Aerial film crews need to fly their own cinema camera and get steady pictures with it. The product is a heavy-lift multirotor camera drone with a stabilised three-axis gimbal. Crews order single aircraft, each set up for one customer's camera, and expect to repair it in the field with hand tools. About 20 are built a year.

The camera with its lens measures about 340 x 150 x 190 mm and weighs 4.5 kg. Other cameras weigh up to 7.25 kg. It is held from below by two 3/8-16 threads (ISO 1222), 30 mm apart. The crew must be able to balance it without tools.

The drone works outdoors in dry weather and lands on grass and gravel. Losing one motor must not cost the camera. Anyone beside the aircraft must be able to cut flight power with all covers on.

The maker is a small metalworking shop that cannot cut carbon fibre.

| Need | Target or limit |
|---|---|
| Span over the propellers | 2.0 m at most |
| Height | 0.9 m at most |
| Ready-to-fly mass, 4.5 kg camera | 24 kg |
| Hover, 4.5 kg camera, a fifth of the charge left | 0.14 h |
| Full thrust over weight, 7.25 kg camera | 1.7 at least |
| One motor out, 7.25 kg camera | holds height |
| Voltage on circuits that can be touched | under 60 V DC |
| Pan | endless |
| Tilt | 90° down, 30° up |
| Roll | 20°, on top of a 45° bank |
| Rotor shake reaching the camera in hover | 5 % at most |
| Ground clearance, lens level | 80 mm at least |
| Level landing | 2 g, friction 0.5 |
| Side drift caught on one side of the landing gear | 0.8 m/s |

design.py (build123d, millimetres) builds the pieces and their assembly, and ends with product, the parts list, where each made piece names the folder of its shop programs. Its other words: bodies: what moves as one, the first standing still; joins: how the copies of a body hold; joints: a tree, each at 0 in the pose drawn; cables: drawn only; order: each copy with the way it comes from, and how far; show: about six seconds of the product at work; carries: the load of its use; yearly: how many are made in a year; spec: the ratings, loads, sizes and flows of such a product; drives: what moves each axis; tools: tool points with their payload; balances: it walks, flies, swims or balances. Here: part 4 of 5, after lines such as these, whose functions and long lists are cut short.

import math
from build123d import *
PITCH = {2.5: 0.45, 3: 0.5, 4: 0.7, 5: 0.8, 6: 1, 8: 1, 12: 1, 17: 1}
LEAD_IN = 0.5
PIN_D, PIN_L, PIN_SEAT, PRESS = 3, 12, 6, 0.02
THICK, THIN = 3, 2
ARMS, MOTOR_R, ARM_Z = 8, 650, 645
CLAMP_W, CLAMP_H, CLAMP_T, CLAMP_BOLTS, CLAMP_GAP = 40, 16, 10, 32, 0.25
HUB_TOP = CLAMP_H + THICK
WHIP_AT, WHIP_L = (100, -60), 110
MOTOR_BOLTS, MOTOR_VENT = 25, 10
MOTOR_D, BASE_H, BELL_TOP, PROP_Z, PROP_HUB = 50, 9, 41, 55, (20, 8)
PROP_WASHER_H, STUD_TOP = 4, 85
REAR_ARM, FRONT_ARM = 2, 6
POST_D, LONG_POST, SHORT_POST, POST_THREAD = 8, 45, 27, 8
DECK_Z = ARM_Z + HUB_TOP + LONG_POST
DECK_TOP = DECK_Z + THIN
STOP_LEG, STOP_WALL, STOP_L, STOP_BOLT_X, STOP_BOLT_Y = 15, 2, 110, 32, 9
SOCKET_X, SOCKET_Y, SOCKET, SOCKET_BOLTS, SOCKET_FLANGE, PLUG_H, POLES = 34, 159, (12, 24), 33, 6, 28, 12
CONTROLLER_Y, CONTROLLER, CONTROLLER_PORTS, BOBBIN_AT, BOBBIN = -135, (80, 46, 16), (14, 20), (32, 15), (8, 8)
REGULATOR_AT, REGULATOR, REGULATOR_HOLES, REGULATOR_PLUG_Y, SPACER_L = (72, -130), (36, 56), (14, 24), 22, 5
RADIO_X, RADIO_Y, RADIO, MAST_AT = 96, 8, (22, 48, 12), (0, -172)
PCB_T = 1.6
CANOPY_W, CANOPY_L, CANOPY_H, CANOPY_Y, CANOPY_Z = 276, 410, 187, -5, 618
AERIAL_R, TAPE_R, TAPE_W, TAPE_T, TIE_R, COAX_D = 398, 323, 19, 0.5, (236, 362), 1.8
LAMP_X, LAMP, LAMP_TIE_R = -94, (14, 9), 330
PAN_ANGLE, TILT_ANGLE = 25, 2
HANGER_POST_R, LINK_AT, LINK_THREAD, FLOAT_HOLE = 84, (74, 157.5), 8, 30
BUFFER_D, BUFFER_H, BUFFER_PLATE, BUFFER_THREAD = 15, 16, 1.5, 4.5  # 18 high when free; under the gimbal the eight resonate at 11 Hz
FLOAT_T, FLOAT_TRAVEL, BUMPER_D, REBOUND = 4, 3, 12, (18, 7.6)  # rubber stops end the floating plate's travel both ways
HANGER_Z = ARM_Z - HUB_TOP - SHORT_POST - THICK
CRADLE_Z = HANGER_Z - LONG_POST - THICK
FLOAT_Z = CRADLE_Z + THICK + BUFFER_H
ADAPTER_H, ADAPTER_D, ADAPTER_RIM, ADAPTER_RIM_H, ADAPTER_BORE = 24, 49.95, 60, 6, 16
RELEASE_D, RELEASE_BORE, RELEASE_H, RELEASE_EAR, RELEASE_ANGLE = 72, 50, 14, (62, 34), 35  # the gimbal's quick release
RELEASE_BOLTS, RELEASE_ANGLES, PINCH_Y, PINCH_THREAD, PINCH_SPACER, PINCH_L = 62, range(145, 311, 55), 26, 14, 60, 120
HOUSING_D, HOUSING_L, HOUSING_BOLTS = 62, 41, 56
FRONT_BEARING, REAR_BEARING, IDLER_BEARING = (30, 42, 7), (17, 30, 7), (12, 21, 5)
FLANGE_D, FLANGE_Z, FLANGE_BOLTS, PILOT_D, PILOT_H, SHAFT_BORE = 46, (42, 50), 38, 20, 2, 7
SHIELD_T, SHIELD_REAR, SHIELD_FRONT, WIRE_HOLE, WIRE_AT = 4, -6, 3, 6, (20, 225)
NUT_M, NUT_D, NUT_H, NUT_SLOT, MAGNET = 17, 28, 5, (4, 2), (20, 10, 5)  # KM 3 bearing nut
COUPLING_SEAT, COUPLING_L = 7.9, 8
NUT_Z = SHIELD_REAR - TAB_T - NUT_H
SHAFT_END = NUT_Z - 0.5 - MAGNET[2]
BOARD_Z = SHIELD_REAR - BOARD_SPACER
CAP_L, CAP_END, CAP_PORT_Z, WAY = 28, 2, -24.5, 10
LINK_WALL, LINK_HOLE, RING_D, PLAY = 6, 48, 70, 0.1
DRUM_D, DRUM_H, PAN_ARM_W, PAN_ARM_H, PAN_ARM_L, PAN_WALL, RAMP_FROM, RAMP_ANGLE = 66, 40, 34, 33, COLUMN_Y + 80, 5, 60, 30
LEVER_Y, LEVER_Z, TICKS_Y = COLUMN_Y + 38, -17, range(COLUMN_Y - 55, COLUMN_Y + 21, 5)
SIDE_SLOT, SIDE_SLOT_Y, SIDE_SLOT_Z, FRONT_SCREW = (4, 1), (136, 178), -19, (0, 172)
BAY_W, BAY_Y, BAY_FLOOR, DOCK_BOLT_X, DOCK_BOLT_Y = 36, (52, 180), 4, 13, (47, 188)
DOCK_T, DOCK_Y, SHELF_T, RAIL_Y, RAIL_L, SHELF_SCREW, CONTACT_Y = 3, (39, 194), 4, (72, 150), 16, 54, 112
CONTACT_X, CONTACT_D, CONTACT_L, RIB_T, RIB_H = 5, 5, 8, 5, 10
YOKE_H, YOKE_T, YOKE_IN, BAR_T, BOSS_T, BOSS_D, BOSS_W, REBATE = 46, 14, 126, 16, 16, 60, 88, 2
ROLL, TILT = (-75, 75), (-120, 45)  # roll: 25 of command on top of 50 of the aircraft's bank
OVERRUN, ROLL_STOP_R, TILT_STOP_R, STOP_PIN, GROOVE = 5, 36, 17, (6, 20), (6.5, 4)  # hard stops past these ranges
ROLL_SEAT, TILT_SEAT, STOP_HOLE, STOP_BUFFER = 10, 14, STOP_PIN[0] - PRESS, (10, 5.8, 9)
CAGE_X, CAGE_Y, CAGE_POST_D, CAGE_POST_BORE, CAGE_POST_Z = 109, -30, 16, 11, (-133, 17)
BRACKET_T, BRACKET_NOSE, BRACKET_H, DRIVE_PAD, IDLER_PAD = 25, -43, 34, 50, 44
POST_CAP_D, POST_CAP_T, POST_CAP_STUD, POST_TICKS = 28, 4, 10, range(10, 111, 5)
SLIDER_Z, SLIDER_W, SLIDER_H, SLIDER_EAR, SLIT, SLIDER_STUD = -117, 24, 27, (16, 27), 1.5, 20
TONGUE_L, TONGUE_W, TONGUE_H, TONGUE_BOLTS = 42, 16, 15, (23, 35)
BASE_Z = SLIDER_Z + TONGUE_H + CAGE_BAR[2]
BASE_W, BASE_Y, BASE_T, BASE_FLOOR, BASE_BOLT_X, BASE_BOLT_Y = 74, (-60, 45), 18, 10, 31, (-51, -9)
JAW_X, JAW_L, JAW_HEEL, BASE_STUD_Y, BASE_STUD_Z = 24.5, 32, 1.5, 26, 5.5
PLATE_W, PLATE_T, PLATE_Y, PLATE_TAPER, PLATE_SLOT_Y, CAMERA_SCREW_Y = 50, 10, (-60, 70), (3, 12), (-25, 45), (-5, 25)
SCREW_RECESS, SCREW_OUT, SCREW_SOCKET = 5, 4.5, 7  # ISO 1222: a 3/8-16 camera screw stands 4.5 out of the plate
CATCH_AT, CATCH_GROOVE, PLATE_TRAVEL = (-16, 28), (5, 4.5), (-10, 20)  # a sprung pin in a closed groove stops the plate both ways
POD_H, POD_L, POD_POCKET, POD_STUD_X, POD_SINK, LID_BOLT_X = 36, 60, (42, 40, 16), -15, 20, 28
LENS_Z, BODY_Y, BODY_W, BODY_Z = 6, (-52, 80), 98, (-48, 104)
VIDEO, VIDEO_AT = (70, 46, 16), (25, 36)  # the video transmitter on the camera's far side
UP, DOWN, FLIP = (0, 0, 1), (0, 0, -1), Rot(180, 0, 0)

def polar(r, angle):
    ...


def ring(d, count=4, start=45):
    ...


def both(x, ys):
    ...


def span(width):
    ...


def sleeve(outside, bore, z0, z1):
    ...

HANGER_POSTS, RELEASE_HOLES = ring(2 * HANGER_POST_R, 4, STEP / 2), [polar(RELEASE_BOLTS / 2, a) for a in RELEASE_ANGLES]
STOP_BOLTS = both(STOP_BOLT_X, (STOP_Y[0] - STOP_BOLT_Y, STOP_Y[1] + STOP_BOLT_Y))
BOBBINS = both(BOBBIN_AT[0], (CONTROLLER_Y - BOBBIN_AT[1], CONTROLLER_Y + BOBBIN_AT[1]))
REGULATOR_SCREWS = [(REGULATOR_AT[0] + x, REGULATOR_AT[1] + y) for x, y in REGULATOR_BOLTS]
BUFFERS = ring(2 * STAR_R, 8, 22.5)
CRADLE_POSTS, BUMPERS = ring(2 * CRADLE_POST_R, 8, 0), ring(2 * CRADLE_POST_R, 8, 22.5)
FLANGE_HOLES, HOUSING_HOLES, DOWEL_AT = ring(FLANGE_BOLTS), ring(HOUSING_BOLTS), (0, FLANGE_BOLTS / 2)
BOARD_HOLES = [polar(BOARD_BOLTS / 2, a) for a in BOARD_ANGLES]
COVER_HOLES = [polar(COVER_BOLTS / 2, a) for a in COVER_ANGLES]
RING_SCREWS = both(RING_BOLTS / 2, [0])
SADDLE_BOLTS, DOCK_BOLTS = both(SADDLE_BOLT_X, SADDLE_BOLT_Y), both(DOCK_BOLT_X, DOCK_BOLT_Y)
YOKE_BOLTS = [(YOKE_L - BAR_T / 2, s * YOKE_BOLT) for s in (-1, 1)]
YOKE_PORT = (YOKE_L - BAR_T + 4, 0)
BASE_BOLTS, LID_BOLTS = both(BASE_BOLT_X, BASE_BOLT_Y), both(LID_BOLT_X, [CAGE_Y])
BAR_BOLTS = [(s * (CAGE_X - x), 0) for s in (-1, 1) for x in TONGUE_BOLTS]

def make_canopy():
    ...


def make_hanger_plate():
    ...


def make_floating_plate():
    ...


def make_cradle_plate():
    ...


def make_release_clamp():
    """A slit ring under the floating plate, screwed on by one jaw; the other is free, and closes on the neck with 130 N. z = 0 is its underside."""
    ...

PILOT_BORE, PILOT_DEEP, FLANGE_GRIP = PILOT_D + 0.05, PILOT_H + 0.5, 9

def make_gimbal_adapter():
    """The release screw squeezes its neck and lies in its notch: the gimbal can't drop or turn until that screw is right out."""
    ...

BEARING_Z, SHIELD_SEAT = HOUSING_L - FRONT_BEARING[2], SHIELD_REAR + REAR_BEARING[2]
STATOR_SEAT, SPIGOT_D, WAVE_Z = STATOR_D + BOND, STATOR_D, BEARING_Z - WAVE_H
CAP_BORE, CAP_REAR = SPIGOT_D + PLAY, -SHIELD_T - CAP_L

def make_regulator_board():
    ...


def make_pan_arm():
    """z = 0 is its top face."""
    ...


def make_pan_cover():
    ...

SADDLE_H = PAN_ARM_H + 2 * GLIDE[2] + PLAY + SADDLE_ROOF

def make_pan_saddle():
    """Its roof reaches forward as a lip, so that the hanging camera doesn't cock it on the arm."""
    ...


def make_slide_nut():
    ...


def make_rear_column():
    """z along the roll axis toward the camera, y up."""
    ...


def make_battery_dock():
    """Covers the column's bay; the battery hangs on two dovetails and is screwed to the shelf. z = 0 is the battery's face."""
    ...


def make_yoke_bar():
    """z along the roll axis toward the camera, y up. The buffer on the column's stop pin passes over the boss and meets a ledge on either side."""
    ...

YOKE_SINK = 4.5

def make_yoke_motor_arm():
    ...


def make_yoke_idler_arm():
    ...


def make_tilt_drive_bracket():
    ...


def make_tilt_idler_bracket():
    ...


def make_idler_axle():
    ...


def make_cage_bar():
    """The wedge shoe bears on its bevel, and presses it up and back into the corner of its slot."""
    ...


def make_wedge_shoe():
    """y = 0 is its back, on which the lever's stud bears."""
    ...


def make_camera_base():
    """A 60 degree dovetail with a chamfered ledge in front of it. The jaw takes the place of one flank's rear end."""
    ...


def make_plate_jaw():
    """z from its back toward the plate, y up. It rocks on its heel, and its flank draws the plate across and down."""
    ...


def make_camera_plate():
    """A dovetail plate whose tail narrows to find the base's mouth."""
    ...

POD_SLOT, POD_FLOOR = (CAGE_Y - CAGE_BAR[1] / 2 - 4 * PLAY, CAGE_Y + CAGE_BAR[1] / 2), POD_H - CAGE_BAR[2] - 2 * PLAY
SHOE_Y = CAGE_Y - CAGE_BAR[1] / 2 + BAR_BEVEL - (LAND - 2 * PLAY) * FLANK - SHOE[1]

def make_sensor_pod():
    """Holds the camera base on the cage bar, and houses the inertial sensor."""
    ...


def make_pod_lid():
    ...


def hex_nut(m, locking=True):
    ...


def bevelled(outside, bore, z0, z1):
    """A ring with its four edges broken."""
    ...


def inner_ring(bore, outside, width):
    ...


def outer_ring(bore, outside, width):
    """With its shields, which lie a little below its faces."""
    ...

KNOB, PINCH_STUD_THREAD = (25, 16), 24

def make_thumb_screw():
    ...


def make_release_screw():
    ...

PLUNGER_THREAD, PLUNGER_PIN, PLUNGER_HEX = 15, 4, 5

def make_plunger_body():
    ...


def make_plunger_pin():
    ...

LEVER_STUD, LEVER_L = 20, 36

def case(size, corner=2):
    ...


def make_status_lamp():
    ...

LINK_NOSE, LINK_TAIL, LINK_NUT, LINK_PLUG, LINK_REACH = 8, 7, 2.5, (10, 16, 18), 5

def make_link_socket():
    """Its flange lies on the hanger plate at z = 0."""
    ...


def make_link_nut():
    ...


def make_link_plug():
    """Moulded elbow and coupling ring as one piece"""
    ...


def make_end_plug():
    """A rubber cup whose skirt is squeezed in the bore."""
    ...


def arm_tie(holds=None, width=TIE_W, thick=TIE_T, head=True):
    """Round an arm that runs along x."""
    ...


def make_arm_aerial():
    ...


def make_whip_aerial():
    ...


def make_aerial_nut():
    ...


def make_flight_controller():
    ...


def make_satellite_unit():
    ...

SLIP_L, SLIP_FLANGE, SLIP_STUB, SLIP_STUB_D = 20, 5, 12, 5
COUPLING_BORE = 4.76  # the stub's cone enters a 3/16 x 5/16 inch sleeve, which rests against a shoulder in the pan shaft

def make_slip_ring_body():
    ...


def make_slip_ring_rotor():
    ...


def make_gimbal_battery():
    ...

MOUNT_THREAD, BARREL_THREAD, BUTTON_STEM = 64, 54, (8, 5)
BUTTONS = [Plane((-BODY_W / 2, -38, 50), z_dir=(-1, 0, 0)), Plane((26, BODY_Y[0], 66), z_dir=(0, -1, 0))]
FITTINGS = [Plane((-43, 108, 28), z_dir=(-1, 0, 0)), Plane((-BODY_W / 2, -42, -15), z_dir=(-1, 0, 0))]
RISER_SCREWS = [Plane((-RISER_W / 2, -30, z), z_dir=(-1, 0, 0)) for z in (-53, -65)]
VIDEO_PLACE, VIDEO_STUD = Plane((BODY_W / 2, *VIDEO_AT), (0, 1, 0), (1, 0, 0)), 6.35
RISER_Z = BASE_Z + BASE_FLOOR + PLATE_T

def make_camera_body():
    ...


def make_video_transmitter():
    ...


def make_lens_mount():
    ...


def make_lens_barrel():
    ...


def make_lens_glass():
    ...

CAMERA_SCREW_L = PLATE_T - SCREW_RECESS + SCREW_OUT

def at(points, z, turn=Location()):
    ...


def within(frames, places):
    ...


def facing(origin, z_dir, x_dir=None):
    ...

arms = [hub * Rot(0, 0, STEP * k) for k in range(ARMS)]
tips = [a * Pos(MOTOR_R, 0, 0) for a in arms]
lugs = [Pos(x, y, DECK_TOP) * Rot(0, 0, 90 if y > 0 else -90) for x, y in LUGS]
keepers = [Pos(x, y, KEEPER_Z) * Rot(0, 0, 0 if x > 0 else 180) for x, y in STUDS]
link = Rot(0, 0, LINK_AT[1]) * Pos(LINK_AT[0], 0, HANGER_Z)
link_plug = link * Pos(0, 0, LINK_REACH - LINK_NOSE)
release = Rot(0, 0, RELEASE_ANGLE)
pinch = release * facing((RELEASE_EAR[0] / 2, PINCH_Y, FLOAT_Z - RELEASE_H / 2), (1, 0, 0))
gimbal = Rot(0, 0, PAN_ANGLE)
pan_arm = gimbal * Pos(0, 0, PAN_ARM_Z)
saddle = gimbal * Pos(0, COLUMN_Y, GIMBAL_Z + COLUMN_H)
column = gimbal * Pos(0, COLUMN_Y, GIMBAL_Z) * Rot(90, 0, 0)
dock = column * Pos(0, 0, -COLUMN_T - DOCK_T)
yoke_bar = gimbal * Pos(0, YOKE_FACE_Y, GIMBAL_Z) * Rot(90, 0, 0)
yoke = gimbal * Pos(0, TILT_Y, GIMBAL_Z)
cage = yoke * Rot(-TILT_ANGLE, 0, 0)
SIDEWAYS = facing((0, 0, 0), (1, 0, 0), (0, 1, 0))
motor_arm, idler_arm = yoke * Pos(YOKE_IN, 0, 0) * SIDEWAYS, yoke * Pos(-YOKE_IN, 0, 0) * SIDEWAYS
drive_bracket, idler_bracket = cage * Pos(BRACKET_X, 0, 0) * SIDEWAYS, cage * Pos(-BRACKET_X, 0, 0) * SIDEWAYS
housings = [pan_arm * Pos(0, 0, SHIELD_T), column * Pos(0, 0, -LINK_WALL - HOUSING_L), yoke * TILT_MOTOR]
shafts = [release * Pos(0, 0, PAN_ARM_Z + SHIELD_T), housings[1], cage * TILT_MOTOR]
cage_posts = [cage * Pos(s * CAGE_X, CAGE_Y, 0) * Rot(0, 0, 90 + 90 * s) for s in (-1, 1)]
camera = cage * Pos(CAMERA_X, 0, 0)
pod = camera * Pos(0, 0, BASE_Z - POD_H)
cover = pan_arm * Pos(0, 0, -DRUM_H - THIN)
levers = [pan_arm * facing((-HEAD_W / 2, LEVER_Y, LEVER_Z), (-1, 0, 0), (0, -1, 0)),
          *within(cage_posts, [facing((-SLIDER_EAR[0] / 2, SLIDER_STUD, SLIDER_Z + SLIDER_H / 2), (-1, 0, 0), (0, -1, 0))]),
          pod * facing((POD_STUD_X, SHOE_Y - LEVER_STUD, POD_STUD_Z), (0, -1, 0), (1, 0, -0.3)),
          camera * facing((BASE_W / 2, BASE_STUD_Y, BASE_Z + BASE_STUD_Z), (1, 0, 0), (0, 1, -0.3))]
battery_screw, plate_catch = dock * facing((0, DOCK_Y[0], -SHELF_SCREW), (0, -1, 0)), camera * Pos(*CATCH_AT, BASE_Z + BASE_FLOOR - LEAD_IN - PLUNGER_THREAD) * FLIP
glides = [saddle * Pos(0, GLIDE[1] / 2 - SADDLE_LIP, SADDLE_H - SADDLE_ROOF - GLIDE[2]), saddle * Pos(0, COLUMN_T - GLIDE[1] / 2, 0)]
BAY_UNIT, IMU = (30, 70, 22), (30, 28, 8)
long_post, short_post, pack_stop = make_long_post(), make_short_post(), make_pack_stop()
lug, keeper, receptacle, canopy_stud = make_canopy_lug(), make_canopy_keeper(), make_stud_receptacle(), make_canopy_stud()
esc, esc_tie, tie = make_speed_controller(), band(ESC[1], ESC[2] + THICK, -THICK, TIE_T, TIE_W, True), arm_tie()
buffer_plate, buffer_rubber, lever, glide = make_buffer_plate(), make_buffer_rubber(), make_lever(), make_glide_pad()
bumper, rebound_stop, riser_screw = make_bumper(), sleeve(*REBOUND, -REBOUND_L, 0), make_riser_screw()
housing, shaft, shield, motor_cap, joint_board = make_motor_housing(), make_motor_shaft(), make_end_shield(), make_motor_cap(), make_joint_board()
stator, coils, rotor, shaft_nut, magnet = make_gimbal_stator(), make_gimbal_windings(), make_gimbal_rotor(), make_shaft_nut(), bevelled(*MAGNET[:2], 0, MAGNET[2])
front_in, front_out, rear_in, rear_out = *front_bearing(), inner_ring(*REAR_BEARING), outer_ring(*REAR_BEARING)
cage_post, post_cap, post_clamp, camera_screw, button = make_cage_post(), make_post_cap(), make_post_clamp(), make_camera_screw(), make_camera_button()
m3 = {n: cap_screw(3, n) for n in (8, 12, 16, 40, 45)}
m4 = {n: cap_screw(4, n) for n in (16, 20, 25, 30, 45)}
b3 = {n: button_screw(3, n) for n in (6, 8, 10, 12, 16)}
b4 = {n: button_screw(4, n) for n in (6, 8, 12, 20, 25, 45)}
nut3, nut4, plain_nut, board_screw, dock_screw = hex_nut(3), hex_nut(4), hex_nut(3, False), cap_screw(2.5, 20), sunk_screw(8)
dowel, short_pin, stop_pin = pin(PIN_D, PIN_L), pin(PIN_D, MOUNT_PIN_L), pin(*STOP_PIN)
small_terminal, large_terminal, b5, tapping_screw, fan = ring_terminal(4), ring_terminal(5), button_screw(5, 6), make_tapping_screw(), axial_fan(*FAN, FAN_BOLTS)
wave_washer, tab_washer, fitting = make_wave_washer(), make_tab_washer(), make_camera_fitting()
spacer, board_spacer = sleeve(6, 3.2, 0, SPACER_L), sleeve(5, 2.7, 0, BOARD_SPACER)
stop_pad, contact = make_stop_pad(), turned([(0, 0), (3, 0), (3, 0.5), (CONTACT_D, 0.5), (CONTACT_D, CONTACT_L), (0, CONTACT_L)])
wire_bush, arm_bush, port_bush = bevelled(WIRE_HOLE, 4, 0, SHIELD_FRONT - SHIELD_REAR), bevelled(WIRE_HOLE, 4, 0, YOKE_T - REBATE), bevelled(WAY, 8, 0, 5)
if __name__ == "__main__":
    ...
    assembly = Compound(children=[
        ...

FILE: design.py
        Pos(0, CONTROLLER_Y, DECK_TOP + BOBBIN[1]) * make_flight_controller(),  # Flight controller-1
        *[p * spacer for p in at(REGULATOR_SCREWS, DECK_TOP)],  # Regulator spacer
        Pos(*REGULATOR_AT, DECK_TOP + SPACER_L) * make_regulator_board(),  # Regulator board-1
        *[p * b3[16] for p in at(REGULATOR_SCREWS, DECK_TOP + SPACER_L + PCB_T)],  # Regulator screw
        *[p * nut3 for p in at(STOP_BOLTS[:2] + BOBBINS + REGULATOR_SCREWS, DECK_Z, FLIP)],  # Deck nut
        Pos(-RADIO_X, RADIO_Y, DECK_TOP) * case(RADIO),  # Receiver-1
        Pos(RADIO_X, RADIO_Y, DECK_TOP) * case(RADIO),  # Telemetry radio-1
        Pos(*MAST_AT, DECK_TOP + LONG_POST) * make_satellite_unit(),  # Satellite unit-1
        Pos(*WHIP_AT, ARM_Z - HUB_TOP) * make_whip_aerial(),  # Whip aerial-1
        Pos(*WHIP_AT, ARM_Z - CLAMP_H) * make_aerial_nut(),  # Aerial nut-1
        arms[FRONT_ARM] * Pos(AERIAL_R, 0, 0) * make_arm_aerial(),  # Arm aerial-1
        arms[FRONT_ARM] * Pos(AERIAL_R, 0, 0) * arm_tie("aerial"),  # Aerial tie-1
        arms[FRONT_ARM] * Pos(TAPE_R, 0, 0) * arm_tie("lead", TAPE_W, TAPE_T, False),  # Lead tape-1
        arms[REAR_ARM] * Pos(LAMP_TIE_R, 0, 0) * arm_tie("lead"),  # Lead tie-1
        tips[REAR_ARM] * Pos(LAMP_X, 0, -CLAMP_H - THIN) * FLIP * make_status_lamp(),  # Status lamp-1
        *[arms[FRONT_ARM - 1] * Pos(r, 0, 0) * tie for r in TIE_R],  # Arm tie
        Pos(0, CANOPY_Y, CANOPY_Z) * make_canopy(),  # Canopy-1
        *[p * lug for p in lugs],  # Canopy lug
        *[p * keeper for p in keepers],  # Canopy keeper
        *[p * receptacle for p in keepers],  # Stud receptacle
        *[p * canopy_stud for p in keepers],  # Canopy stud
        battery_screw * make_thumb_screw(),  # Thumb screw-1
        *[p * short_post for p in at(HANGER_POSTS, HANGER_Z + THICK)],  # Short post
        *[p * b4[8] for p in at(HANGER_POSTS, ARM_Z - CLAMP_H) + at(HANGER_POSTS, HANGER_Z, FLIP)],  # Hanger screw, thread lock
        Pos(0, 0, HANGER_Z) * make_hanger_plate(),  # Hanger plate-1
        link * Pos(0, 0, THICK) * make_link_socket(),  # Link socket-1
        link * FLIP * make_link_nut(),  # Link nut-1
        link_plug * make_link_plug(),  # Link plug-1
        Pos(0, 0, CRADLE_Z) * make_cradle_plate(),  # Cradle plate-1
        *[p * b4[8] for p in at(CRADLE_POSTS, HANGER_Z + THICK) + at(CRADLE_POSTS, CRADLE_Z, FLIP)],  # Cradle screw, thread lock
        *[p * buffer_plate for p in at(BUFFERS, CRADLE_Z + THICK) + at(BUFFERS, FLOAT_Z, FLIP)],  # Isolator plate
        *[p * buffer_rubber for p in at(BUFFERS, CRADLE_Z + THICK)],  # Isolator rubber
        *[p * b4[6] for p in at(BUFFERS, CRADLE_Z, FLIP)],  # Isolator screw, thread lock
        *[p * b4[8] for p in at(BUFFERS, FLOAT_Z + FLOAT_T)],  # Floating plate screw, thread lock
        *[p * bumper for p in at(BUMPERS, CRADLE_Z + THICK, FLIP)],  # Bumper
        *[p * rebound_stop for p in at(CRADLE_POSTS, HANGER_Z)],  # Rebound stop
        Pos(0, 0, FLOAT_Z) * make_floating_plate(),  # Floating plate-1
        release * Pos(0, 0, FLOAT_Z - RELEASE_H) * make_release_clamp(),  # Release clamp-1
        *[release * p * b4[12] for p in at(RELEASE_HOLES, FLOAT_Z + FLOAT_T)],  # Clamp screw, thread lock
        pinch * sleeve(10, 6.4, 0, PINCH_SPACER),  # Release spacer-1
        pinch * Pos(0, 0, PINCH_SPACER) * make_release_screw(),  # Release screw-1
        release * Pos(0, 0, FLOAT_Z - ADAPTER_H) * make_gimbal_adapter(),  # Gimbal adapter-1
        *[shafts[0] * p * m4[16] for p in at(FLANGE_HOLES, FLANGE_Z[1] + FLANGE_GRIP)],  # Adapter screw, thread lock
        *[p * housing for p in housings],  # Motor housing
        *[p * stator for p in housings],  # Gimbal motor stator
        *[p * coils for p in housings],  # Gimbal motor windings
        *[p * shield for p in housings],  # End shield
        *[p * Pos(0, 0, WAVE_Z) * wave_washer for p in housings],  # Wave washer
        *[p * Pos(0, 0, BEARING_Z) * front_out for p in housings],  # Front bearing outer ring
        *[p * Pos(0, 0, SHIELD_REAR) * rear_out for p in housings],  # Rear bearing outer ring
        *[p * board_spacer for p in within(housings, at(BOARD_HOLES, BOARD_Z))],  # Board spacer
        *[p * Pos(0, 0, BOARD_Z) * FLIP * joint_board for p in housings],  # Encoder and driver board
        *[p * board_screw for p in within(housings, at(BOARD_HOLES, BOARD_Z - PCB_T, FLIP))],  # Board screw, thread lock
        *[p * motor_cap for p in housings[1:]],  # Motor cap
        *[p * facing((0, CAP_BORE / 2 + LEAD_IN, CAP_PORT_Z), (0, 1, 0)) * port_bush for p in housings[1:]],  # Port bush
        *[p * wire_bush for p in within(housings, at([polar(*WIRE_AT)], SHIELD_REAR))],  # Wire bush
        *[p * m3[40] for p in within(housings, at(HOUSING_HOLES, CAP_REAR, FLIP))],  # Housing screw, thread lock
        *[p * b3[12] for p in within(housings[1:], at(HOUSING_HOLES, HOUSING_L + LINK_WALL))],  # Seat screw, thread lock
        *[p * shaft for p in shafts],  # Motor shaft
        *[p * rotor for p in shafts],  # Gimbal motor rotor
        *[p * Pos(0, 0, BEARING_Z) * front_in for p in shafts],  # Front bearing inner ring
        *[p * Pos(0, 0, SHIELD_REAR) * rear_in for p in shafts],  # Rear bearing inner ring
        *[p * Pos(0, 0, SHIELD_REAR) * tab_washer for p in shafts],  # Tab washer
        *[p * Pos(0, 0, NUT_Z) * shaft_nut for p in shafts],  # Shaft nut, thread lock
        *[p * Pos(0, 0, SHAFT_END) * magnet for p in shafts],  # Encoder magnet
        *[p * dowel for p in within(shafts, at([DOWEL_AT], FLANGE_Z[1] - PIN_SEAT))],  # Flange dowel
        *[p * m4[16] for p in within(shafts[1:], at(FLANGE_HOLES, FLANGE_Z[1] + FLANGE_GRIP))],  # Flange screw, thread lock
        pan_arm * make_pan_arm(),  # Pan arm-1
        pan_arm * facing((0, PAN_ARM_L, -PAN_ARM_H / 2), (0, 1, 0)) * make_end_plug(),  # End plug-1
        cover * make_pan_cover(),  # Pan cover-1
        *[cover * p * b3[6] for p in at(COVER_HOLES, 0, FLIP)],  # Cover screw, thread lock
        *[cover * p * b3[12] for p in at(RING_SCREWS, 0, FLIP)],  # Slip ring screw
        *[cover * p * nut3 for p in at(RING_SCREWS, THIN + SLIP_FLANGE)],  # Slip ring nut
        shafts[0] * bevelled(COUPLING_SEAT, COUPLING_BORE, SHAFT_END, SHAFT_END + COUPLING_L),  # Slip ring coupling-1
        cover * Pos(0, 0, THIN) * make_slip_ring_body(),  # Slip ring body-1
        cover * Pos(0, 0, THIN) * make_slip_ring_rotor(),  # Slip ring rotor-1
        saddle * make_pan_saddle(),  # Pan saddle-1
        *[p * glide for p in glides],  # Glide pad
        *[saddle * p * m4[45] for p in at(SADDLE_BOLTS, SADDLE_H)],  # Saddle screw, thread lock
        pan_arm * Pos(PAN_WALL - PAN_ARM_W / 2, LEVER_Y, LEVER_Z) * SIDEWAYS * make_slide_nut(),  # Slide nut-1
        *[p * lever for p in levers],  # Locking lever
        column * make_rear_column(),  # Rear column-1
        column * Pos(*FRONT_SCREW) * b5,  # Column screw, thread lock-1
        column * Pos(0, sum(BAY_Y) / 2, -BAY_FLOOR) * FLIP * case(BAY_UNIT),  # Gimbal controller-1
        dock * make_battery_dock(),  # Battery dock-1
        *[dock * p * dock_screw for p in at(DOCK_BOLTS, 0, FLIP)],  # Dock screw, thread lock
        *[dock * p * contact for p in at(both(CONTACT_X, [CONTACT_Y]), 0)],  # Dock contact
        dock * make_gimbal_battery(),  # Gimbal battery-1
        yoke_bar * make_yoke_bar(),  # Yoke bar-1
        motor_arm * make_yoke_motor_arm(),  # Yoke motor arm-1
        idler_arm * make_yoke_idler_arm(),  # Yoke idler arm-1
        *[p * arm_bush for p in within([motor_arm, idler_arm * FLIP], at([YOKE_PORT], REBATE))],  # Arm bush
        *[p * m4[16] for p in within([motor_arm, idler_arm * FLIP], at(YOKE_BOLTS, YOKE_T - YOKE_SINK))],  # Yoke screw, thread lock
        *[p * stop_pin for p in (column * Pos(0, ROLL_STOP_R, -ROLL_SEAT), idler_bracket * Pos(TILT_STOP_R, 0, TILT_SEAT) * FLIP)],  # Stop pin
        column * Pos(0, ROLL_STOP_R, 0) * sleeve(*STOP_BUFFER[:2], 0, STOP_BUFFER[2]),  # Stop buffer-1
        idler_arm * Pos(0, 0, -IDLER_BEARING[2]) * outer_ring(*IDLER_BEARING),  # Idler bearing outer ring-1
        idler_arm * Pos(0, 0, -IDLER_BEARING[2]) * inner_ring(*IDLER_BEARING),  # Idler bearing inner ring-1
        idler_bracket * make_idler_axle(),  # Idler axle-1
        drive_bracket * make_tilt_drive_bracket(),  # Tilt drive bracket-1
        idler_bracket * make_tilt_idler_bracket(),  # Tilt idler bracket-1
        *[p * Pos(0, 0, CAGE_POST_Z[0]) * cage_post for p in cage_posts],  # Cage post
        *[p * Pos(0, 0, CAGE_POST_Z[0]) * post_cap for p in cage_posts],  # Post cap
        *[cage * facing((s * CAGE_X, BRACKET_NOSE, 0), (0, -1, 0)) * m4[25] for s in (-1, 1)],  # Post screw, thread lock
        *[p * Pos(0, 0, SLIDER_Z) * post_clamp for p in cage_posts],  # Post clamp
        cage * Pos(0, CAGE_Y, SLIDER_Z + TONGUE_H) * make_cage_bar(),  # Cage bar-1
        *[cage * Pos(0, CAGE_Y, 0) * p * m4[20] for p in at(BAR_BOLTS, SLIDER_Z + YOKE_SINK, FLIP)],  # Bar screw, thread lock
        camera * Pos(0, 0, BASE_Z) * make_camera_base(),  # Camera base-1

        camera * facing((BASE_W / 2, BASE_STUD_Y, BASE_Z), (-1, 0, 0), (0, -1, 0)) * make_plate_jaw(),  # Plate jaw-1
        plate_catch * make_plunger_body(),  # Plunger body-1
        plate_catch * make_plunger_pin(),  # Plunger pin-1
        camera * Pos(*CATCH_AT, BASE_Z) * FLIP * hex_nut(8, False),  # Plunger nut-1
        pod * make_sensor_pod(),  # Sensor pod-1
        pod * Pos(POD_STUD_X, SHOE_Y, POD_FLOOR) * make_wedge_shoe(),  # Wedge shoe-1
        *[pod * p * m4[30] for p in at(BASE_BOLTS, POD_SINK, FLIP)],  # Pod screw, thread lock
        pod * Pos(0, CAGE_Y, POD_POCKET[2]) * FLIP * case(IMU),  # Inertial sensor-1
        pod * Pos(0, 0, -THIN) * make_pod_lid(),  # Pod lid-1
        *[pod * p * b3[6] for p in at(LID_BOLTS, -THIN, FLIP)],  # Lid screw, thread lock
        camera * Pos(0, 0, BASE_Z + BASE_FLOOR) * make_camera_plate(),  # Camera plate-1
        *[camera * Pos(0, y, BASE_Z + BASE_FLOOR + SCREW_RECESS) * FLIP * camera_screw for y in CAMERA_SCREW_Y],  # Camera screw
        camera * make_camera_body(),  # Camera body-1
        *[camera * p.location * button for p in BUTTONS],  # Camera button
        *[camera * p.location * fitting for p in FITTINGS],  # Camera fitting
        *[camera * p.location * riser_screw for p in RISER_SCREWS],  # Riser screw
        camera * VIDEO_PLACE.location * make_video_transmitter(),  # Video transmitter-1
        camera * make_lens_mount(),  # Lens mount-1
        camera * make_lens_barrel(),  # Lens barrel-1
        camera * make_lens_glass(),  # Lens glass-1
    ])


# ================================================================ Product
def copies(name, *numbers):
    """copies("Pin", 3, 5) gives Pin-3 to Pin-5."""
    return [f"{name}-{n}" for n in range(numbers[0], numbers[-1] + 1)]


def nth(name, k, each=1):
    """The copies that belong to arm, leg or joint k."""
    return copies(name, k * each + 1, (k + 1) * each)


def point(frame, *p):
    return [round(v, 3) for v in (frame * Pos(*p)).position]


def way(frame, *d):
    return [round(v, 6) for v in ((frame * Pos(*d)).position - frame.position).normalized()]


def thread(male, d, start, end, pitch=None):
    return {"male": male, "d": d, "pitch": pitch or PITCH[d], "from": list(start), "to": list(end)}


def tapped(points, d, z0, z1, pitch=None):
    return [thread(False, d, (x, y, z0), (x, y, z1), pitch) for x, y in points]


def lens_thread(male, d, start, end):
    return thread(male, d, (0, -start, LENS_Z), (0, -end, LENS_Z), 1)


def made(name, material="aluminium 6061-T6", finish="black anodised", **more):
    return {name: {"folder": name.lower().replace(" ", "_"), "material": material, "finish": finish, **more}}


def unit(what, material, finish, grams, **more):
    return {"bought": what, "material": material, "finish": finish, "grams": grams, **more}


def standard(what, *names, finish="blackened steel"):
    return {name: {"bought": what, "finish": finish} for name in names}


LIFT_MOTOR = "brushless outrunner motor 4425, 250 KV, 44.4 V, 41 A continuous, 60 A peak, with M6 propeller adapter"
TORQUE_MOTOR = "frameless torque motor 50 x 20, bore 26, 0.55 N m, 1.5 N m peak, wound for 36 V, 2.5 A peak, with 100k winding thermistor"
ISOLATOR = "silicone gel buffer mount 15 x 18 M4, two tapped holes, 7 N/mm"
THIN_BEARING = "thin section ball bearing 30 x 42 x 7, shielded, 2.9 kN"
SLIP_RING = "capsule slip ring 12.5 mm, 6 ways, 2 A"
CAMERA = "modular digital cinema camera, self-powered, with riser, media bay, top plate and prime lens"
CONNECTOR = "anti-spark two-pole battery connector, 8 mm contacts, 150 A, 250 A peak"
MOTOR_CONNECTOR = "keyed three-pole motor connector with latch, round 16.5, 4 mm contacts, 60 A, 90 A peak"
QUARTER_TURN = "quarter-turn fastener 6, captive wing stud with spring cup, and flanged receptacle 10 x 14"
BALL_LOCK = "ball lock pin 6 x 50, T handle, stainless, 16 kN double shear"
PLUNGER = "index plunger M8x1, pin 4, travel 4, no rest position"
LOCKED = ", thread lock"
SOCKET_THREADS = tapped([(0, y) for y in span(SOCKET_BOLTS)], 3, 0, -SOCKET_FLANGE)

pieces = {
    **{k: v for name in ("Tube clamp", "Motor mount", "Mount cap", "Guard plate", "Leg gusset", "Foot gusset", "Long post", "Short post", "Leg packer",
                         "Battery deck", "Hanger plate", "Cradle plate", "Motor housing", "End shield", "Motor cap", "Pan arm", "Pan cover", "Pan saddle", "Rear column",
                         "Yoke bar", "Yoke motor arm", "Yoke idler arm", "Tilt drive bracket", "Tilt idler bracket", "Cage bar", "Sensor pod", "Pod lid", "Camera plate",
                         "Arming plate", "Release clamp", "Plate jaw")
       for k, v in made(name).items()},
    "Orange motor mount": made("Motor mount", finish="#f0641e anodised")["Motor mount"],
    **made("Hub bottom plate", "aluminium 7075-T6"),
    **made("Hub top plate", "aluminium 7075-T6"),
    **made("Floating plate", "aluminium 7075-T6"),
    **made("Upright", "aluminium 7075-T6", "black paint"),
    **made("Skid", finish="black paint"),
    **made("Pack stop", "aluminium 6063-T6"),
    **made("Crush sleeve", finish="aluminium"),
    **made("Gimbal adapter", finish="aluminium"),
    **made("Post clamp", finish="#b4141e anodised"),
    **made("Cage post", finish="dark grey anodised", threads=tapped([(0, 0)], 12, 0, POST_CAP_STUD + 2)),
    **made("Camera base", threads=tapped([CATCH_AT], 8, 0, BASE_FLOOR)),
    **made("Post cap", threads=[thread(True, 12, (0, 0, 2), (0, 0, POST_CAP_STUD))]),
    **made("Motor shaft", "aluminium 7075-T6"),
    **made("Idler axle", "stainless steel 303", "stainless steel"),
    **made("Slide nut", "stainless steel 304", "stainless steel"),
    **made("Wedge shoe", "brass C360", "brass"),
    **made("Bus disc", "copper", "tin"),
    **made("Bus ring", "copper", "tin"),
    **made("Lead guide", "PA12", "black plastic"),
    **made("Leg lead guide", "PA12", "black plastic"),
    **made("Bus box", "PA12", "black plastic"),
    **made("Bus lid", "PA12", "black plastic"),
    **made("Arming handle", "PA12", "#c8141e plastic"),
    **made("Pack pad", "foam", "black foam"),
    **made("Stop pad", "foam", "black foam"),
    **made("Canopy", "ABS", "#1c1e20 paint"),
    **made("Canopy lug", "ABS", "black plastic"),
    **made("Canopy keeper", "ABS", "black plastic"),
    **made("Battery dock", "PA12", "black plastic"),
    **made("Regulator board", "FR4", "green"),
    "Encoder and driver board": made("Joint board", "FR4", "green")["Joint board"],
    # No machine here cuts carbon, so the tubes are bought cut and drilled
    "Arm tube": unit("roll-wrapped carbon fibre tube 25 x 21, cut to 575, drilled for two pins", "carbon fibre", "#33363a plastic", 129),
    "Leg arm tube": unit("roll-wrapped carbon fibre tube 25 x 19, cut to 575, drilled for three pins", "carbon fibre", "#33363a plastic", 186),
    "Cross pin": unit("slotted spring pin ISO 8752 5 x 32, heavy duty, 17.54 kN", "spring steel", "oiled spring steel", 2.9),
    # Rubber bushes are drawn as they sit squeezed in their holes
    "Tube grommet": unit("rubber cable bush 21 x 16 x 5", "rubber", "black rubber", 0.8),
    "Leg tube grommet": unit("rubber cable bush 19 x 16 x 5", "rubber", "black rubber", 0.5),
    "Hub grommet": unit("rubber push-in grommet for an 80 hole, bore 76, 3 mm panel", "rubber", "black rubber", 5),
    "Deck grommet": unit("rubber push-in grommet for a 12 hole, bore 8, 2 mm panel", "rubber", "black rubber", 0.6),
    "Port bush": unit("rubber cable bush 10 x 8 x 5", "rubber", "black rubber", 0.2),
    "Wire bush": unit("rubber cable bush 6 x 4 x 9", "rubber", "black rubber", 0.15),
    "Arm bush": unit("rubber cable bush 6 x 4 x 12", "rubber", "black rubber", 0.2),
    "Lift motor base": unit(LIFT_MOTOR, "aluminium 7075", "aluminium", 40, threads=tapped(ring(MOTOR_BOLTS), 3, 0, 5)),
    "Lift motor stator": unit(LIFT_MOTOR, "copper on silicon steel", "copper", 190),
    "Lift motor rotor": unit(LIFT_MOTOR, "steel with neodymium magnets", "black paint", 72),
    "Lift motor bell": unit(LIFT_MOTOR, "aluminium and steel", "aluminium", 22),
    "Lift motor adapter": unit(LIFT_MOTOR, "aluminium 7075", "black anodised", 13, threads=[thread(True, 6, (0, 0, PROP_Z + 6), (0, 0, STUD_TOP))]),
    "Propeller CCW": unit("carbon propeller 17 x 5.8 inch, anticlockwise, bore 6, for up to 9000 rpm", "carbon fibre", "#45484c plastic", 34),
    "Propeller CW": unit("carbon propeller 17 x 5.8 inch, clockwise, bore 6, for up to 9000 rpm", "carbon fibre", "#45484c plastic", 34),
    "Cone washer": unit("cone washer M6 x 18", "aluminium 6061", "black anodised", 1.7),
    "Speed controller": unit("brushless speed controller 12S, 80 A, 100 A peak, with settable speed and current limits, heat sink, 30 mm fan and keyed three-pole socket for the motor", "aluminium and epoxy", "dark grey plastic", 60),
    "Phase plug": unit("keyed three-pole motor plug, flat, 4 mm contacts, 60 A, 90 A peak", "pa66", "yellow plastic", 4.5),
    "Motor socket": unit(MOTOR_CONNECTOR, "pa66", "yellow plastic", 3.5),
    "Motor plug": unit(MOTOR_CONNECTOR, "pa66", "yellow plastic", 5),
    "Lead tape": unit("self-adhesive PVC tape 19 wide, three turns", "pvc", "black plastic", 1, flexible=True),
    **{name: unit("cable tie 3.6 x 140, nylon, 180 N", "pa66", "black plastic", 0.7, flexible=True) for name in ("Controller tie", "Arm tie", "Lead tie", "Aerial tie")},
    "Ring terminal": unit("crimp ring terminal DIN 46234, 4-6 mm2, M4", "copper, tinned", "tin", 1.5),
    "Main ring terminal": unit("crimp ring terminal DIN 46234, 10 mm2, M5", "copper, tinned", "tin", 2.4),
    "Fuse block": unit("covered fuse block 58 V, with a 3 A and a 1 A blade fuse and a minus terminal", "pa66", "black plastic", 20),
    "Fan": unit("axial fan 50 x 50 x 15, 48 V 0.04 A, 21 m3/h", "pbt, glass-filled", "black plastic", 31),
    "Status lamp": unit("LED status lamp, 5 V 0.1 A, self-adhesive", "pc", "white plastic", 3),
    "Flight battery": unit("lithium polymer flight battery 12S 44.4 V 8 Ah 25C, with balance socket", "lithium polymer cells", "dark blue plastic", 1930),
    "Pack strap": unit("battery strap 20 mm, hook and loop, with buckle", "webbing", "black fabric", 14, flexible=True),
    "Pack socket": unit(CONNECTOR, "pa66", "yellow plastic", 12, threads=SOCKET_THREADS),
    "Arming socket": unit(CONNECTOR, "pa66", "yellow plastic", 12, threads=SOCKET_THREADS),
    "Arming plug": unit("anti-spark arming plug, poles bridged, 8 mm contacts, 150 A, 250 A peak", "pa66", "yellow plastic", 14),
    "Pack plug": unit(CONNECTOR, "pa66", "yellow plastic", 10),
    "Current sensor": unit("Hall current sensor 600 A, 5 V, through window", "pbt", "blue plastic", 35, threads=tapped(both(STOP_BOLT_X, [0]), 3, 0, -8)),
    "Rubber bobbin": unit("silicone gel buffer mount 8 x 8 M3, two studs, 0.3 N/mm", "silicone gel", "black rubber", 1.5, threads=[thread(True, 3, (0, 0, 0), (0, 0, -7)), thread(True, 3, (0, 0, BOBBIN[1]), (0, 0, BOBBIN[1] + 5))]),
    "Flight controller": unit("flight controller with gyroscopes and barometer, 8 outputs, 5 V 0.5 A", "abs", "dark grey plastic", 45, threads=tapped(both(BOBBIN_AT[0], (-BOBBIN_AT[1], BOBBIN_AT[1])), 3, 0, 6)),
    "Receiver": unit("radio control receiver 2.4 GHz, 5 V 0.1 A", "abs", "black plastic", 15),
    "Telemetry radio": unit("telemetry radio 868 MHz, 5 V 0.3 A", "abs", "black plastic", 20),
    "Satellite unit": unit("GNSS receiver with compass, 5 V 0.1 A, M4 stud", "abs", "black plastic", 20, threads=[thread(True, 4, (0, 0, 0), (0, 0, -6))]),
    "Whip aerial": unit("whip aerial 868 MHz on an SMA bulkhead", "brass and tpe", "black plastic", 12, threads=[thread(True, 6.35, (0, 0, 0), (0, 0, 9), 0.7)]),
    "Aerial nut": unit("SMA nut 1/4-36", "brass", "brass", 0.5, threads=tapped([(0, 0)], 6.35, 0, 2, 0.7)),
    "Arm aerial": unit("blade aerial 2.4 GHz", "abs", "black plastic", 5),
    "Regulator spacer": unit("round spacer M3 x 5, bore 3.2, outside 6, nylon", "pa6", "white plastic", 0.1),
    "Board spacer": unit("round spacer M2.5 x 14, bore 2.7, outside 5, nylon", "pa6", "white plastic", 0.2),
    "Thumb screw": unit("knurled thumb screw M4 x 8, with collar, head 16 x 9.5, nylon locking patch", "stainless steel 303", "blackened steel", 8.4, threads=[thread(True, 4, (0, 0, 0), (0, 0, -8))]),
    "Canopy stud": unit(QUARTER_TURN, "steel", "blackened steel", 9),
    "Stud receptacle": unit(QUARTER_TURN, "zinc steel", "zinc steel", 5.5),
    "Lock pin": unit(BALL_LOCK, "stainless steel 304", "stainless steel", 15.2),
    "Lock pin handle": unit(BALL_LOCK, "pa6", "black plastic", 4.7),
    "Lock pin button": unit(BALL_LOCK, "aluminium", "red", 0.42),
    "Lock bush": unit("hardened drill bush with collar DIN 172, 6 x 10 x 10", "hardened steel, 62 HRC", "ground steel", 5),
    "Link socket": unit("circular connector M8 A, 4 pins, panel, 30 V, 3 A", "brass, nickel plated", "nickel", 4.5, threads=[thread(True, LINK_THREAD, (0, 0, 0), (0, 0, -THICK - LINK_NOSE))]),
    "Link nut": unit("panel nut M8x1, 10 wide, 2.5 thick", "brass, nickel plated", "nickel", 0.8, threads=tapped([(0, 0)], LINK_THREAD, 0, LINK_NUT)),
    "Link plug": unit("moulded cable plug M8 A, 4 ways, angled, 30 V, 3 A", "tpu and brass", "black plastic", 5, threads=tapped([(0, 0)], LINK_THREAD, 0, -LINK_REACH)),
    "Release screw": unit("knurled knob 25 with stud M6 x 120, nylon locking patch", "stainless steel and pa6", "black plastic", 32,
                          threads=[thread(True, 6, (0, 0, PINCH_STUD_THREAD - PINCH_L), (0, 0, -PINCH_L))]),
    "Release spacer": unit("round spacer M6 x 60, bore 6.4, outside 10, aluminium", "aluminium 6061", "black anodised", 7.5),
    "Isolator plate": unit(ISOLATOR, "zinc steel", "zinc steel", 2.4, threads=tapped([(0, 0)], 4, 0, BUFFER_THREAD)),
    "Isolator rubber": unit(ISOLATOR, "silicone gel", "black rubber", 2.3, flexible=True),
    "Rebound stop": unit("rubber tube 7.6 x 18, 70 Shore A, cut to 22", "rubber, 70 shore a", "black rubber", 5.5),
    "Gimbal motor stator": unit(TORQUE_MOTOR, "laminated silicon steel", "steel", 105),
    "Gimbal motor windings": unit(TORQUE_MOTOR, "copper, potted", "copper", 42),
    "Gimbal motor rotor": unit(TORQUE_MOTOR, "steel ring with neodymium magnets", "nickel", 64),
    "Front bearing outer ring": unit(THIN_BEARING, "bearing steel", "steel", 16),
    "Front bearing inner ring": unit(THIN_BEARING, "bearing steel", "steel", 10),
    "Shaft nut" + LOCKED: unit("bearing lock nut KM 3, M17x1, 28 wide, 5 thick, DIN 981", "steel", "blackened steel", 13, threads=tapped([(0, 0)], NUT_M, 0, NUT_H)),
    "Tab washer": unit("tab washer MB 3, DIN 5406", "steel", "steel", 2.6),
    "Wave washer": unit("wave spring washer for bearing 6004, 41.6 x 35 x 0.5, 75 N", "spring steel", "bright steel", 1.558, flexible=True),
    "Encoder magnet": unit("ring magnet 20 x 10 x 5, magnetised across, neodymium", "neodymium", "nickel", 8.8),
    "Stop pin": unit("hardened dowel pin 6 m6 x 20, steel, ISO 8734", "hardened steel, 60 HRC", "ground steel", 4.4),
    "Stop buffer": unit("rubber tube 5.8 x 10, 70 Shore A, cut to 9", "rubber, 70 shore a", "black rubber", 0.5),
    "Slip ring body": unit(SLIP_RING, "pbt", "black plastic", 7),
    "Slip ring rotor": unit(SLIP_RING, "pbt", "black plastic", 2),
    "Slip ring coupling": unit("silicone tube 3/16 x 5/16 inch, cut to 8", "silicone rubber", "black rubber", 0.3),
    "End plug": unit("rubber blanking plug for a 22 hole", "rubber", "black rubber", 2.4),
    "Glide pad": unit("self-adhesive UHMW polyethylene glide tape 0.5, cut to 34 x 8", "polyethylene", "black plastic", 0.13),
    "Plunger body": unit(PLUNGER, "zinc steel", "zinc steel", 6, threads=[thread(True, 8, (0, 0, -1), (0, 0, -PLUNGER_THREAD))]),
    "Plunger pin": unit(PLUNGER, "steel pin, blackened, with a pa6 knob", "black plastic", 6),
    "Locking lever": unit("flat indexing (lift-and-turn) clamping lever M5 x 20, lever 36 mm, with hexagon socket", "aluminium and steel", "#c8141e anodised", 10, threads=[thread(True, 5, (0, 0, 0), (0, 0, -LEVER_STUD))]),
    "Gimbal controller": unit("32-bit gimbal controller with 20 A fuse and step-up from 14.8 V to 36 V, 7.5 A peak", "abs", "dark grey plastic", 65),
    "Dock contact": unit("spring-loaded contact pin 5 x 8, gilt, 20 A", "brass", "brass", 1),  # drawn with its plunger pressed in 1.5 by the battery
    "Gimbal battery": unit("lithium polymer gimbal battery 4S 14.8 V 3.4 Ah, cased, with power button, protection board and thermistor", "lithium polymer cells in abs", "#26282a plastic", 400,
                           threads=[thread(False, 4, (0, DOCK_Y[0] + SHELF_T, -SHELF_SCREW), (0, DOCK_Y[0] + SHELF_T + 6, -SHELF_SCREW))]),
    "Inertial sensor": unit("inertial measurement unit, six axes, cased, CAN, 36 V 0.01 A", "abs", "black plastic", 9),
    "Camera screw": unit("camera screw 3/8-16 x 9.5, low head", "stainless steel", "stainless steel", 13, threads=[thread(True, 9.5, (0, 0, 0), (0, 0, -CAMERA_SCREW_L), 1.59)]),
    "Video transmitter": unit("5.8 GHz video transmitter with record trigger and aerial, 14.4 V 0.6 A, 1/4-20 stud", "aluminium", "black anodised", 130,
                              threads=[thread(True, VIDEO_STUD, (0, 0, 0), (0, 0, -SCREW_OUT), 1.27)]),
    "Camera body": unit(CAMERA, "aluminium", "#17181a paint", 3820,
                        threads=tapped([(0, y) for y in CAMERA_SCREW_Y], 9.5, RISER_Z, RISER_Z + SCREW_SOCKET, 1.59) + [lens_thread(False, MOUNT_THREAD, 52, 44)]
                        + [thread(False, VIDEO_STUD, (BODY_W / 2, *VIDEO_AT), (BODY_W / 2 - SCREW_SOCKET, *VIDEO_AT), 1.27)]),
    "Camera fitting": unit(CAMERA, "stainless steel", "stainless steel", 4),
    "Riser screw": unit(CAMERA, "stainless steel", "stainless steel", 1),
    "Camera button": unit(CAMERA, "aluminium", "#c8141e anodised", 5),
    "Lens mount": unit(CAMERA, "stainless steel", "stainless steel", 150, threads=[lens_thread(True, MOUNT_THREAD, 52, 46), lens_thread(False, BARREL_THREAD, 82, 66)]),
    "Lens barrel": unit(CAMERA, "aluminium", "black anodised", 460, threads=[lens_thread(True, BARREL_THREAD, 82, 70)]),
    "Lens glass": unit(CAMERA, "glass", "#2a1c30 plastic", 60),
    **standard("BEARING 6903", "Rear bearing outer ring", "Rear bearing inner ring", finish="steel"),
    **standard("BEARING 6801", "Idler bearing outer ring", "Idler bearing inner ring", finish="steel"),
    **standard("ISO4762 M2.5x20", "Board screw" + LOCKED),
    **standard("ISO4762 M3x8", "Motor screw" + LOCKED),
    **standard("ISO4762 M3x12", "Box screw" + LOCKED),
    **standard("ISO4762 M3x16", "Cap screw" + LOCKED),
    **standard("ISO4762 M3x40", "Leg clamp bolt", "Housing screw" + LOCKED),
    **standard("ISO4762 M3x45", "Hub bolt"),
    **standard("ISO4762 M4x16", "Flange screw" + LOCKED, "Yoke screw" + LOCKED, "Adapter screw" + LOCKED),
    **standard("ISO4762 M4x20", "Bar screw" + LOCKED),
    **standard("ISO4762 M4x25", "Post screw" + LOCKED),
    **standard("ISO4762 M4x30", "Pod screw" + LOCKED),
    **standard("ISO4762 M4x45", "Saddle screw" + LOCKED),
    **standard("ISO7380 M3x6", "Guard screw" + LOCKED, "Cover screw" + LOCKED, "Lid screw" + LOCKED),
    **standard("ISO7380 M3x8", "Socket screw" + LOCKED),
    **standard("ISO7380 M3x10", "Stop screw" + LOCKED),
    **standard("ISO7380 M3x12", "Seat screw" + LOCKED, "Slip ring screw"),
    **standard("ISO7380 M3x16", "Regulator screw"),
    **standard("ISO7380 M4x6", "Isolator screw" + LOCKED, "Terminal screw" + LOCKED),
    **standard("ISO7380 M4x8", "Deck screw" + LOCKED, "Hanger screw" + LOCKED, "Cradle screw" + LOCKED, "Arming screw" + LOCKED, "Floating plate screw" + LOCKED),
    **standard("ISO7380 M4x12", "Clamp screw" + LOCKED),
    **standard("ISO7380 M4x20", "Foot bolt"),
    **standard("ISO7380 M4x25", "Fan screw"),
    **standard("ISO7380 M4x45", "Upright bolt"),
    **standard("ISO7380 M5x6", "Main terminal screw" + LOCKED),
    **standard("ISO7380 M5x6", "Column screw" + LOCKED, finish="stainless steel"),
    **standard("TAPPING 2.9x9.5", "Bus screw", finish="zinc steel"),
    **standard("ISO10642 M3x8", "Dock screw" + LOCKED),
    **standard("ISO4035 M8x1", "Plunger nut", finish="zinc steel"),
    **standard("ISO4032 M3", "Leg clamp nut" + LOCKED, finish="zinc steel"),
    **standard("ISO10511 M3", "Hub nut", "Deck nut", "Slip ring nut", finish="zinc steel"),
    **standard("ISO10511 M4", "Upright nut", "Foot nut", "Fan nut", finish="zinc steel"),
    **standard("ISO7040 M6", "Rotor nut", finish="zinc steel"),
    **standard("ISO2338 3x12", "Flange dowel", finish="steel"),
    **standard("ISO2338 3x5", "Tube pin", finish="steel"),
    **standard("FOOT 12x13", "Bumper", finish="black rubber"),
}

# ---- Bodies, joints and drives
CAMERA_COPIES = [n + "-1" for n, p in pieces.items() if p.get("bought") == CAMERA] + ["Camera button-2", "Camera fitting-2", "Riser screw-2"]
tube_of = [f"Leg arm tube-{k // 4 + 1}" if k % 4 == 0 else f"Arm tube-{k - k // 4}" for k in range(ARMS)]
mount_of = ["Orange motor mount-1" if k == REAR_ARM else f"Motor mount-{k + (k < REAR_ARM)}" for k in range(ARMS)]
grommets_of = [copies("Leg tube grommet", k // 2 + 1, k // 2 + 2) if k % 4 == 0 else nth("Tube grommet", k - k // 4 - 1, 2) for k in range(ARMS)]
guides_of = [[f"Leg lead guide-{k // 4 + n}" for n in (1, 3)] if k % 4 == 0 else [f"Lead guide-{k - k // 4}"] for k in range(ARMS)]
prop_of = [f"Propeller {'CW' if k % 2 else 'CCW'}-{k // 2 + 1}" for k in range(ARMS)]


def one_each(k, *names):
    return [f"{name}-{k + 1}" for name in names]


def stator_side(j):
    return (one_each(j, "Motor housing", "Gimbal motor stator", "Gimbal motor windings", "End shield", "Wire bush", "Wave washer", "Front bearing outer ring", "Rear bearing outer ring", "Encoder and driver board")
            + nth("Board spacer", j, 3) + nth("Board screw" + LOCKED, j, 3) + nth("Housing screw" + LOCKED, j, 4)
            + (one_each(j - 1, "Motor cap", "Port bush") + nth("Seat screw" + LOCKED, j - 1, 4) if j else []))


def shaft_side(j):
    return (one_each(j, "Motor shaft", "Gimbal motor rotor", "Front bearing inner ring", "Rear bearing inner ring", "Tab washer", "Shaft nut" + LOCKED, "Encoder magnet", "Flange dowel")
            + (nth("Flange screw" + LOCKED, j - 1, 4) if j else []))


# Four slides balance the gimbal, each locked by its red lever: the column along the pan arm, 25 forward and 20 back; the cage on its posts, 16 down;
#   the camera 30 each way from the middle; its plate 10 forward and 20 back. They stand locked in balance, as parts of their links
bodies = {
    "airframe": ["Hub bottom plate-1"],
    **{f"rotor {k + 1}": one_each(k, "Lift motor rotor", "Lift motor bell", "Lift motor adapter", "Cone washer", "Rotor nut") + [prop_of[k]] for k in range(ARMS)},
    "pan link": stator_side(0) + stator_side(1) + one_each(0, "Pan arm", "Pan cover", "Slip ring body", "Pan saddle", "Slide nut", "Locking lever", "Rear column", "Gimbal controller",
                                                          "Battery dock", "Gimbal battery", "End plug", "Thumb screw", "Stop pin", "Stop buffer", "Column screw" + LOCKED)
    + copies("Cover screw" + LOCKED, 1, 3) + copies("Saddle screw" + LOCKED, 1, 4) + copies("Dock screw" + LOCKED, 1, 4)
    + [c for name in ("Slip ring screw", "Slip ring nut", "Dock contact", "Glide pad") for c in copies(name, 1, 2)],
    "yoke": shaft_side(1) + stator_side(2) + one_each(0, "Yoke bar", "Yoke motor arm", "Yoke idler arm", "Idler bearing outer ring") + copies("Yoke screw" + LOCKED, 1, 4)
    + copies("Arm bush", 1, 2),
    "cage": shaft_side(2) + CAMERA_COPIES + one_each(0, "Idler bearing inner ring", "Idler axle", "Tilt drive bracket", "Tilt idler bracket", "Cage bar", "Camera base", "Sensor pod",
                                                    "Inertial sensor", "Pod lid", "Camera plate", "Wedge shoe", "Plate jaw", "Plunger body", "Plunger pin", "Plunger nut", "Video transmitter")
    + [c for name in ("Cage post", "Post cap", "Post screw" + LOCKED, "Post clamp", "Lid screw" + LOCKED, "Camera screw") for c in copies(name, 1, 2)]
    + copies("Bar screw" + LOCKED, 1, 4) + copies("Pod screw" + LOCKED, 1, 4) + copies("Locking lever", 2, 5) + ["Stop pin-2"],
}
joints = [
    *[{"name": f"rotor {k + 1}", "type": "hinge", "on": "airframe", "moves": f"rotor {k + 1}", "at": point(tips[k], 0, 0, BELL_TOP), "axis": DOWN if k % 2 else UP} for k in range(ARMS)],
    {"name": "pan", "type": "hinge", "on": "airframe", "moves": "pan link", "at": point(housings[0], 0, 0, BEARING_Z), "axis": UP},
    {"name": "roll", "type": "hinge", "on": "pan link", "moves": "yoke", "at": point(housings[1], 0, 0, BEARING_Z), "axis": way(gimbal, 0, -1, 0), "range": ROLL},
    {"name": "tilt", "type": "hinge", "on": "yoke", "moves": "cage", "at": point(yoke, 0, 0, 0), "axis": way(gimbal, -1, 0, 0), "range": [a - TILT_ANGLE for a in TILT]},
]
drives = [
    # Each rotor lifts 33 N in hover and 70 N at full throttle; its speed controller is set to 8100 rpm and 60 A at most
    *[{"joint": f"rotor {k + 1}", "by": one_each(k, "Lift motor stator", "Lift motor rotor"), "rated": 1.5, "peak": 2.2, "speed": 8100 * 6} for k in range(ARMS)],
    *[{"joint": name, "by": one_each(j, "Gimbal motor stator", "Gimbal motor rotor"), "rated": 0.55, "peak": 1.5, "speed": speed} for j, (name, speed) in enumerate((("pan", 90), ("roll", 30), ("tilt", 100)))],
]
joins = [
    *[[c, tube_of[k], "clamp"] for k in range(ARMS) for c in nth("Tube clamp", k, 4)[1::2] + [mount_of[k], f"Mount cap-{k + 1}"]],
    *[[c, tube_of[4 * k], "clamp"] for k in range(2) for c in nth("Tube clamp", ARMS + k, 4)[1::2]],
    *[[f"Tube pin-{k + 1}", mount_of[k], "press"] for k in range(ARMS)],
    *[[f"Cross pin-{k + 1}", c, "press"] for k in range(ARMS + 2) for c in nth("Tube clamp", k, 4)[::2]],
    *[[c, tube_of[k], "press"] for k in range(ARMS) for c in grommets_of[k]],
    *[[c, tube_of[k], "glue"] for k in range(ARMS) for c in guides_of[k]],
    *[[f"Motor socket-{k + 1}", c, "press"] for k in range(ARMS) for c in (grommets_of[k][0], f"Motor plug-{k + 1}")],
    *[one_each(k, "Phase plug", "Speed controller") + ["press"] for k in range(ARMS)],
    *[[f"Controller tie-{k + 1}", c, "tie"] for k in range(ARMS) for c in (f"Speed controller-{k + 1}", "Hub top plate-1")],
    *[[s, c, "tie"] for s in copies("Pack strap", 1, 2) for c in copies("Flight battery", 1, 2) + ["Battery deck-1"]],
    *[[c, tube_of[FRONT_ARM - 1], "tie"] for c in copies("Arm tie", 1, 2)],
    ["Lead tape-1", tube_of[FRONT_ARM], "glue"], ["Lead tie-1", tube_of[REAR_ARM], "tie"], ["Aerial tie-1", tube_of[FRONT_ARM], "tie"], ["Aerial tie-1", "Arm aerial-1", "tie"],
    *[[c, "Battery deck-1", "glue"] for c in ("Pack pad-1", "Receiver-1", "Telemetry radio-1")],
    ["Gimbal controller-1", "Rear column-1", "glue"], ["Inertial sensor-1", "Sensor pod-1", "glue"], ["Fuse block-1", "Hub top plate-1", "glue"],
    ["Status lamp-1", f"Guard plate-{REAR_ARM + 1}", "glue"], ["Glide pad-1", "Pan saddle-1", "glue"], ["Glide pad-2", "Rear column-1", "glue"],
    *[[c, "Cradle plate-1", "glue"] for c in copies("Bumper", 1, 8)],
    *[[f"Rebound stop-{n}", f"Long post-{n + 8}", "press"] for n in range(1, 9)],
    ["Lock bush-1", "Arming plate-1", "press"], ["Lock pin-1", "Lock bush-1", "snap"],  # the balls spring out behind the bush
    *[[c, "Arming handle-1", "glue"] for c in copies("Arming plug", 1, 2)],
    *[one_each(k, "Arming plug", "Arming socket") + ["press"] for k in range(2)],
    ["End plug-1", "Pan arm-1", "press"], ["Release clamp-1", "Gimbal adapter-1", "clamp"],
    *[one_each(k, a, b) + [how] for k in range(2) for a, b, how in (("Stop pad", "Pack stop", "glue"), ("Port bush", "Motor cap", "press"))],
    *[[c, "Battery deck-1", "press"] for c in copies("Deck grommet", 1, 4)],
    ["Hub grommet-1", "Hub bottom plate-1", "press"], ["Hub grommet-2", "Hub top plate-1", "press"],
    ["Arm bush-1", "Yoke motor arm-1", "press"], ["Arm bush-2", "Yoke idler arm-1", "press"],
    *[[c, "Battery dock-1", "glue"] for c in copies("Dock contact", 1, 2)],
    *[[c, "Canopy-1", "glue"] for c in copies("Canopy lug", 1, 4) + copies("Canopy keeper", 1, 4)],
    *[one_each(k, "Stud receptacle", "Canopy keeper") + ["glue"] for k in range(4)],
    # The inner rings and the rear outer ring are pressed on and in; the front outer ring slides on its wave washer
    *[one_each(j, a, b) + [how] for j in range(3) for a, b, how in (
        ("Gimbal motor stator", "Motor housing", "glue"), ("Gimbal motor rotor", "Motor shaft", "glue"), ("Encoder magnet", "Motor shaft", "glue"),
        ("Front bearing inner ring", "Motor shaft", "press"), ("Rear bearing outer ring", "End shield", "press"),
        ("Rear bearing inner ring", "Motor shaft", "press"), ("Wire bush", "End shield", "press"))],
    *[[f"Flange dowel-{j + 1}", seat, "press"] for j, seat in enumerate(("Gimbal adapter-1", "Yoke bar-1", "Tilt drive bracket-1"))],
